Hand-over note: vacuum laboratory visit

The customer runs small vacuum systems and keeps swapping gauge tubes, test ports and feedthroughs that end in plain tube. They need an adapter from a KF25 port to a 3/4 inch compression port. We expect to sell 2,000 a year.

**Port side.** ISO 2861, KF25: flange 40.0 mm across, rim 3.0 mm thick, 15° back, centring recess 26.2 mm across and 2.5 mm deep. Their clamp is about 16 mm wide across the joint and needs a neck under 28 mm behind the flange.

**Tube side.** Metal tube of 19.05 mm outside and 15.75 mm bore, or glass of 19.0 mm outside. The adapter must not be narrower inside than the metal tube. Tubes must come out unmarked and go back in. They tighten by hand, no tools, 2 N m at most.

**Loads.** A tube may carry a 0.5 kg gauge, centred 100 mm from the port face, pointing any way, including straight down on a vented system. Atmosphere must not suck the tube in. Tubes should stand within 1.5° of the port's axis. There is never pressure above atmosphere inside.

**Vacuum and heat.** Down to 1.3e-8 mbar, helium leak under 1e-8 mbar l/s. In service −20 to 150 °C, with short bakes at 200 °C. Parts are washed ultrasonically. No plasma, wet acids or toxic gas.

**Room.** Ports sit close together under a shelf: at most 42 mm long without the tube, and nothing wider than 36 mm beyond the clamp. Complete but unpacked, under 125 g.

**Service.** The user must be able to renew the seal at the bench. The flange's sealing face needs protection in storage that goes on and off by hand, and whatever does that should suit our other KF25 fittings too.

**Cost.** Factory cost under €30, packed.

# The design

**What the tube does to the port**

Atmosphere acts on the whole tube end: π/4 × 19.05² mm² × 0.101 MPa = 29 N inward. A gauge standing on top adds 5 N, so the inward load is 34 N. On a vented system the same gauge can hang and pull outward with 5 N. Sideways it puts about 0.5 N m into the adapter. These are small loads. The hard part is sealing on glass without marking it, at a torque that fingers can give.

**Rubber on the tube, pushed and not twisted**

Metal ferrules would seal and hold well, but they bite into the tube and can crack glass. A fixed O-ring groove in the bore needs no nut, but the tube then has to be forced through rubber at full squeeze every time. I choose an O-ring that is left unsqueezed for insertion and squeezed afterwards by a nut.

If the nut pressed on the rubber directly, its turning face would drag and twist it. A separate pressure ring goes between them. It slides forward while the nut slips on its back.

The O-ring is the standard 18.77 x 1.78 mm size. Its bore is 1.5% under the metal tube, so the tube enters with light drag. The next cord, 2.62 mm, needs thrust roughly in proportion. I estimate 530 N for the 1.78 mm cord, so about 780 N for the thicker one. At the greased nut, torque is about thrust × 2.9 mm (pitch, thread friction and lip friction at 0.1). That gives 1.5 N m against 2.3 N m, and the brief allows 2.

The rubber is FKM. Nitrile is not suited to 200 °C bakes.

**Squeeze set by metal**

The O-ring lies in a 22.6 mm seat, 3.2 mm deep. The seat's wall centres it and stops it spreading outward. The pressure ring has a hollow bevel, 30° to its face, that wedges the rubber against the floor and onto the tube.

A collar on the ring meets the body's end with the nose 1.0 mm above the seat floor. The space between floor, tube and bevel then takes a circle of 1.355 mm, so the squeeze is 1 − 1.355/1.78 = 24%. A strong hand cannot crush the rubber further. From first touch to the stop is 0.58 mm, just over half a turn of the 1 mm thread.

Behind the bevel is a pocket 20.6 mm across and 1.4 mm deep. The O-ring's 161 mm³ fills about 82% of the room round the tube, and about 88% at 200 °C.

**Holding the tube straight in a short body**

The bores of body, ring and nut are all 19.3 mm. Allowing a bore of 19.4 mm, a 19.0 mm glass tube and 0.2 mm for the nut's play on its thread, the sideways freedom is 0.6 mm. Staying within 1.5° needs 23 mm of guided length.

A shoulder right under the O-ring's seat would leave only 6.9 mm, and 5° of tilt. Lengthening the nut by the missing 16 mm would take the adapter to about 54 mm; the limit is 42. So the tube reaches down into the neck, to a shoulder 10 mm from the flange face. It goes in 27.5 mm and the adapter is 37.5 mm long. The tilt is at most 0.6/27.2, or 1.3°.

The shoulder carries the 34 N. The passage behind it is 16 mm, just wider than the metal tube's bore.

**A slim neck and a nut for fingers**

The neck is 23 mm across, with a 1.85 mm wall round the tube. The gauge's moment stresses it by under 1 MPa (450 N mm / 602 mm³), against a yield strength of about 200 MPa. A 27 mm neck would also clear the clamp, but adds π/4 × (27² − 23²) × 16 mm, or about 20 g, and takes the whole to about 130 g.

The thread is M28 x 1. The fine pitch keeps the wall round the seat thick, and its lead angle of 0.7° locks itself. The nut is 32.5 mm across. A nut as wide as the flange would be easier to turn, but the limit is 36 mm. A diamond knurl gives the grip. Tightened, the nut ends 22 mm from the flange face, well clear of the clamp.

**Steel, and how it is cut**

Body, ring and nut are stainless steel 304. Aluminium would be lighter, but its sealing faces scratch more easily under repeated clamping. With no acids in use, 316L would add cost for nothing.

The cost aim also settles the body's layout. A flange welded to a threaded head saves bar, but adds a vacuum-tight weld and cleaning after it. At 2,000 a year I turn the body in one piece from 42 mm bar. Bore, seat and thread are cut in one chucking so that they share an axis; the flange face and recess follow in a second. The thread runs out into a 45° cone.

The nut is turned from bar and knurled while still solid. The ring comes from heavy-wall tube. Its edges that meet rubber are rounded.

**Covering the sealing face**

A soft LDPE cap snaps over the flange. It touches only standard KF25 surfaces, so one injection mould can serve the other KF25 fittings and share its cost. A bead of 39.7 mm passes the 40 mm rim and closes behind it. The cap comes off before any bake.

**Bought parts and assembly**

Only the O-ring is bought.

1. Wash the pieces and inspect the sealing faces.
2. Lay the O-ring in the seat.
3. Put in the pressure ring, nose first.
4. Wipe a trace of PFPE vacuum grease on the nut's thread and lip, against galling, and screw the nut on until it just nips the O-ring.
5. Leak test with helium on a polished plug, and remove the plug.
6. Snap on the cap and bag.

Thread and grease lie on the air side of the seal.

**Check against the brief**

- KF25 sizes and clamp room: met; flange 40 mm, rim 3 mm, back 15°, recess 26.2 x 2.5 mm, and neck 23 mm against 28.
- Inside width: met, 16 mm against 15.75.
- Length: met, 37.5 mm tight and 38.1 mm with the nut slack.
- Width beyond the clamp: met, 32.5 mm.
- Mass: met, about 110 g with cap, against 125.
- Tube angle: met, at most 1.3° at the loosest fit with the tube fully home.
- Tube not sucked in: met by the shoulder, whose 16 mm opening stops a 19 mm tube.
- Hanging gauge, 5 N: to be tested. Only rubber friction holds it. I estimate 110 N of grip, but it could be a third of that, and about 16 N with the thinnest cord on glass. Bakes relax the rubber, so the pull must be tried after them too.
- Hand torque: to be tested; estimate 1.5 N m. The thickest cord may be hand-tight just before the stop.
- Tube unmarked and reusable: to be tested on glass.
- Base pressure and leak rate: to be tested; every adapter is leak tested.
- Service temperatures and bakes: to be tested.
- Ultrasonic washing: met for body, nut and ring, which come apart into plain 304 pieces; the nut's thread and lip are greased again afterwards.
- Seal renewal: met; the nut unscrews, the ring lifts out and a plastic pick removes the O-ring.
- Cap by hand: to be tested. It fits other flanges with the KF25 rim, if the first 6 mm behind the sealing face are free.
- Cost: not costed; quotes for 2,000 a year must be set against the €30, packed, before release. The one-piece body, 304, the standard O-ring and the shared cap serve it.

Two weak spots remain in the gland. With a 1.70 mm cord and a glass tube pushed against the 19.3 mm bore, the far side gets only 16% squeeze. With a 1.86 mm cord at 200 °C, the rubber fills about 97% of its room. Both stay open. Before release the ring's pocket must be made deeper for the thick cord, and the thin cord leak tested on glass held to one side, at −20 °C too. If it leaks, the O-rings must be bought to a closer cord tolerance. Pressure inside could eject the tube, so the adapter gets no overpressure rating.

design.py (build123d, millimetres) builds the pieces and their assembly, and ends with product, the parts list, where each made piece names the folder of its shop programs.

FILE: design.py
"""KF25 flange to 3/4 inch compression port adapter, with its flange cap."""
from math import ceil, pi, radians, tan

from build123d import *


STEEL = "stainless steel 304"
EDGE, CORNER_R = 0.15, 0.4  # broken edges, and the radius at turned shoulders

# Flange: KF25 to ISO 2861
FLANGE_D, RIM_T, BACK_ANGLE = 40, 3, 15
RECESS_D, RECESS_DEPTH = 26.2, 2.5  # takes the centring ring

# Port: quick coupling for 3/4 inch tube, sealed by an AS568-018 O-ring
TUBE_D, BORE_D = 19.05, 19.3
TUBE_ID = 15.75  # of 3/4 x 0.065 inch tube, which the passage must not throttle
ORING_ID, CORD_D = 18.77, 1.78
THREAD_D, PITCH = 28, 1  # M28 x 1 to ISO 261

# Body
NECK_D = 23
BODY_L = 33.5  # ends under the nut
HEAD_L, THREAD_CHAMFER = 9.5, 0.7  # threaded head, with a 45 degree cone down to the neck
SEAT_D, SEAT_DEPTH = 22.6, 3.2  # its wall centres the O-ring and backs it against the tube
LEAD_L, LEAD_ANGLE = 0.6, 30  # leads the O-ring into the seat
PASSAGE_D, STOP_Z = 16, 10  # shoulder that keeps the tube from being sucked in

# Pressure ring: at its stop the O-ring is squeezed 24% and fills 82% of its room round the tube
RING_L = 3.2  # ends behind the O-ring
BEVEL_D, BEVEL_ANGLE = 22, 30  # hollow bevel with rounded edges, its angle taken from the face
POCKET_D, POCKET_DEPTH, POCKET_R = 20.6, 1.4, 0.2  # air-side room for the rubber to swell into when baked
NOSE_D, NOSE_R = SEAT_D - 0.1, 0.1  # slides in the seat
COLLAR_D, COLLAR_T = 26.4, 1  # meets the body's end and limits the squeeze

# Nut
NUT_D, NUT_L, NUT_CHAMFER = 32.5, 15.5, 0.5
LIP_T, MOUTH_CHAMFER = 3, 0.3
RELIEF_D, RELIEF_W = 28.3, 2 * PITCH  # thread relief
KNURL_TEETH, KNURL_ANGLE, KNURL_DEPTH = 80, 30, 0.3
KNURL_LAND = 0.2  # between the sunken diamonds

# Cap
CAP_H, CAP_WALL, CAP_R, CAP_DRAFT = 7, 0.9, 1.1, 1
FLARE_D, FLARE_H, FLARE_STEP = 42.8, 2.5, 0.15
PAD_D, PAD_H = 6, 0.1  # round the gate; the sprue is cut off flush with it
CAP_ID = FLANGE_D + 0.2
BEAD_H, BEAD_ANGLE = 0.15, 30  # snaps behind the flange's rim; the angle of its back from the axis

PORT_Z, PORT_TILT = 62, 7
CAP_AT = (-1, 59, 0)

SEAT_Z = BODY_L - SEAT_DEPTH
HEAD_Z = BODY_L - HEAD_L
NECK_FROM = RIM_T + (FLANGE_D - NECK_D) / 2 * tan(radians(BACK_ANGLE))
NECK_TO = HEAD_Z - (THREAD_D - NECK_D) / 2
LEAD_D = SEAT_D + 2 * LEAD_L * tan(radians(LEAD_ANGLE))
RING_Z = BODY_L + COLLAR_T - RING_L
BEVEL_SLOPE = tan(radians(BEVEL_ANGLE))
BEVEL_L = (BEVEL_D - POCKET_D) / 2 * BEVEL_SLOPE
GLAND_LEG = RING_Z - SEAT_Z + (BEVEL_D - TUBE_D) / 2 * BEVEL_SLOPE  # along the tube, from the seat to the bevel's line
SQUEEZE_TRAVEL = CORD_D / 2 * (1 + tan(radians(45 + BEVEL_ANGLE / 2))) - GLAND_LEG  # from first touch, with a tube in
LIP_Z = NUT_L - LIP_T
NUT_Z = BODY_L + COLLAR_T - LIP_Z
NUT_THREAD_L = LIP_Z - RELIEF_W
UP = (Align.CENTER, Align.CENTER, Align.MIN)


def circles(piece, *places):
    """The piece's round edges at these (diameter, height) places."""
    return [edge for edge in piece.edges().filter_by(GeomType.CIRCLE) for d, z in places
            if abs(2 * edge.radius - d) + abs(edge.arc_center.Z - z) < 0.01]


def make_body():
    """The flange's sealing face is at z = 0."""
    with BuildPart() as body:
        with BuildSketch(Plane.XZ):
            Polygon((0, 0), (FLANGE_D / 2, 0), (FLANGE_D / 2, RIM_T), (NECK_D / 2, NECK_FROM),
                    (NECK_D / 2, NECK_TO), (THREAD_D / 2, HEAD_Z), (THREAD_D / 2, BODY_L), (0, BODY_L), align=None)
        revolve(axis=Axis.Z)
        with Locations((0, 0, BODY_L)):
            Hole(PASSAGE_D / 2)
            CounterBoreHole(BORE_D / 2, SEAT_D / 2, SEAT_DEPTH, BODY_L - STOP_Z)
        with Locations((0, 0, BODY_L - LEAD_L)):
            Cone(SEAT_D / 2, LEAD_D / 2, LEAD_L, align=UP, mode=Mode.SUBTRACT)
        Cylinder(RECESS_D / 2, RECESS_DEPTH, align=UP, mode=Mode.SUBTRACT)
        fillet(circles(body, (NECK_D, NECK_FROM), (NECK_D, NECK_TO)), CORNER_R)
        chamfer(circles(body, (THREAD_D, BODY_L)), THREAD_CHAMFER)
        chamfer(circles(body, (FLANGE_D, 0), (FLANGE_D, RIM_T), (RECESS_D, 0), (PASSAGE_D, RECESS_DEPTH),
                        (PASSAGE_D, STOP_Z), (BORE_D, SEAT_Z)), EDGE)
    return body.part


def make_o_ring():
    # Drawn round; where it overlaps the pressure ring it is squeezed onto the tube
    with BuildPart() as o_ring:
        Torus((ORING_ID + CORD_D) / 2, CORD_D / 2)
    return o_ring.part


def make_pressure_ring():
    """The nose is at z = 0; its hollow bevel wedges the O-ring onto the tube."""
    with BuildPart() as ring:
        Cylinder(NOSE_D / 2, RING_L, align=UP)
        with Locations((0, 0, RING_L - COLLAR_T)):
            Cylinder(COLLAR_D / 2, COLLAR_T, align=UP)
        Hole(BORE_D / 2)
        Cylinder(POCKET_D / 2, POCKET_DEPTH, align=UP, mode=Mode.SUBTRACT)
        Cone(BEVEL_D / 2, POCKET_D / 2, BEVEL_L, align=UP, mode=Mode.SUBTRACT)
        fillet(circles(ring, (NOSE_D, RING_L - COLLAR_T), (BEVEL_D, 0), (POCKET_D, BEVEL_L)), CORNER_R)
        fillet(circles(ring, (NOSE_D, 0)), NOSE_R)
        fillet(circles(ring, (POCKET_D, POCKET_DEPTH)), POCKET_R)
        chamfer(circles(ring, (BORE_D, POCKET_DEPTH), (COLLAR_D, RING_L), (BORE_D, RING_L)), EDGE)
    return ring.part


def make_nut():
    """The threaded mouth is at z = 0."""
    tooth = pi * NUT_D / KNURL_TEETH
    slope = tan(radians(KNURL_ANGLE))
    half_pit, row = (tooth - KNURL_LAND) / 2, tooth / 2 / slope
    with BuildPart() as pit:
        with BuildSketch(Plane.YZ):
            Polygon((half_pit, 0), (0, half_pit / slope), (-half_pit, 0), (0, -half_pit / slope))
        loft([*pit.pending_faces, Vertex(-KNURL_DEPTH, 0, 0)])
    with BuildPart() as nut:
        Cylinder(NUT_D / 2, NUT_L, align=UP)
        Hole(BORE_D / 2)
        Cylinder(THREAD_D / 2, NUT_THREAD_L, align=UP, mode=Mode.SUBTRACT)
        with Locations((0, 0, NUT_THREAD_L)):
            Cylinder(RELIEF_D / 2, RELIEF_W, align=UP, mode=Mode.SUBTRACT)
        chamfer(circles(nut, (NUT_D, 0), (NUT_D, NUT_L)), NUT_CHAMFER)
        chamfer(circles(nut, (BORE_D, NUT_L)), MOUTH_CHAMFER)
        chamfer(circles(nut, (THREAD_D, 0), (BORE_D, LIP_Z)), EDGE)
        rows = [Pos(Z=k * row) * Rot(Z=k * 180 / KNURL_TEETH) for k in range(ceil(NUT_L / row))]
        with Locations(rows), PolarLocations(NUT_D / 2, KNURL_TEETH):
            add(pit.part, mode=Mode.SUBTRACT)
    return nut.part


def make_cap():
    """The mouth is at z = 0; a long ramp leads the bead over the rim, and its sloping back lets it pull off."""
    floor, draft = CAP_H - CAP_WALL, tan(radians(CAP_DRAFT))
    inner, outer, bead = CAP_ID / 2, CAP_ID / 2 + CAP_WALL, FLANGE_D / 2 - BEAD_H
    waist, root = outer + (CAP_H - FLARE_H) * draft, inner + RIM_T * draft
    back = tan(radians(BEAD_ANGLE))
    crest = floor - RIM_T + EDGE - BEAD_H / back
    with BuildPart() as cap:
        with BuildSketch(Plane.XZ):
            Polygon((0, CAP_H), (0, floor), (inner, floor), (root, crest + (root - bead) / back),
                    (bead, crest), (bead, FLARE_H), (FLARE_D / 2 - CAP_WALL, 0), (FLARE_D / 2, 0),
                    (waist + FLARE_STEP, FLARE_H), (waist, FLARE_H + FLARE_STEP), (outer, CAP_H), align=None)
        revolve(axis=Axis.Z)
        fillet(circles(cap, (2 * outer, CAP_H)), CAP_R)
        fillet(circles(cap, (CAP_ID, floor)), CAP_R - CAP_WALL)
        with Locations((0, 0, CAP_H)):
            Cone(PAD_D / 2, PAD_D / 2 - PAD_H, PAD_H, align=UP)
    return cap.part


if __name__ == "__main__":
    port = Location((0, 0, PORT_Z), (0, 90 - PORT_TILT, 0))
    assembly = Compound(children=[
        port * make_body(),  # Body-1
        port * Pos(Z=SEAT_Z + CORD_D / 2) * make_o_ring(),  # O-ring-1
        port * Pos(Z=RING_Z) * make_pressure_ring(),  # Pressure ring-1
        port * Pos(Z=NUT_Z) * make_nut(),  # Nut-1
        Location(CAP_AT) * make_cap(),  # Cap-1
    ])

    face, axis = port.position, Plane(port).z_dir
    nut_off, ring_out = 360 * ceil((BODY_L - NUT_Z) / PITCH), SEAT_DEPTH + COLLAR_T
    tight = {"nut": 0, "ring": 0}
    slack = {"nut": 360 * SQUEEZE_TRAVEL / PITCH, "ring": SQUEEZE_TRAVEL}  # the O-ring pushes the ring back
    opened = {"nut": nut_off, "ring": ring_out}
    steel = {"material": STEEL, "finish": "stainless steel"}
    product = {
        "name": "KF25 to 3/4 inch compression port adapter",
        "yearly": 2000,
        "pieces": {
            "Body": {"folder": "body", **steel, "threads": [
                {"male": True, "d": THREAD_D, "pitch": PITCH, "from": [0, 0, HEAD_Z], "to": [0, 0, BODY_L]}]},
            "Nut": {"folder": "nut", **steel, "threads": [
                {"male": False, "d": THREAD_D, "pitch": PITCH, "from": [0, 0, 0], "to": [0, 0, NUT_THREAD_L]}]},
            "Pressure ring": {"folder": "pressure_ring", **steel},
            "O-ring": {"bought": f"ORING {ORING_ID}x{CORD_D}", "material": "rubber FKM", "finish": "black rubber"},
            "Cap": {"folder": "cap", "material": "LDPE", "finish": "translucent #d5dadf plastic"},
        },
        "bodies": {"body": ["Body-1", "O-ring-1"], "nut": ["Nut-1"], "ring": ["Pressure ring-1"], "cap": ["Cap-1"]},
        "joints": [
            # About 1.5 N m brings the ring to its stop; the fine thread locks itself under the O-ring's push
            {"name": "nut", "type": "screw", "on": "body", "moves": "nut", "at": face, "axis": axis,
             "pitch": PITCH, "range": [0, nut_off], "comes_out": True, "holds_by": ["Nut-1", "Body-1"]},
            # The ring also follows the nut through SQUEEZE_TRAVEL while that is on, pushed by the O-ring
            {"name": "ring", "type": "slide", "on": "body", "moves": "ring", "at": face, "axis": axis,
             "range": [0, ring_out], "after": {"nut": nut_off}, "comes_out": True},
            {"name": "cap", "type": "slide", "on": "body", "moves": "cap", "at": CAP_AT, "axis": [0, 0, 1],
             "range": [0, CAP_H], "loose": True},
        ],
        "stops": [{"joint": "nut", "at": 0, "between": ["Nut-1", "Pressure ring-1"]},
                  {"joint": "ring", "at": 0, "between": ["Pressure ring-1", "Body-1"]}],
        "order": [
            {"put": ["Body-1"]},
            {"put": ["O-ring-1"], "from": axis, "travel": 10},
            {"put": ["Pressure ring-1"], "from": axis, "travel": 10},
            # A trace of PFPE vacuum grease (Krytox LVP) on the nut's thread and lip keeps them from galling
            {"put": ["Nut-1"], "from": axis, "travel": 20},
            {"put": ["Cap-1"], "from": [0, 0, 1], "travel": 10},
        ],
        "show": [{"move": move, "seconds": seconds} for move, seconds in
                 [(slack, 1), (opened, 2), (slack, 2), (tight, 1)]],
        "stands": False,
        "mounted": ["Body-1"],
        "part_of": "vacuum system",
        "spec": {
            "mates": [["Body-1", "KF25 flange", face, -axis],
                      ["Nut-1", f"quick coupling {TUBE_D}", face + axis * (NUT_Z + NUT_L), axis]],
            # Ratings hold with the cap off; the 1 bar acts from outside, and there is no overpressure rating
            "vacuum": ["Body-1", "O-ring-1"], "mbar": 1.3e-8, "bake_c": 200, "range_c": [-20, 150], "grams": 110,
            "flows": [{"of": "vacuum", "bar": 1, "in": face + axis * SEAT_Z, "out": face + axis * RIM_T, "bore": TUBE_ID}],
            "loads": [{"joint": "nut", "newton_metres": 2}],
        },
    }
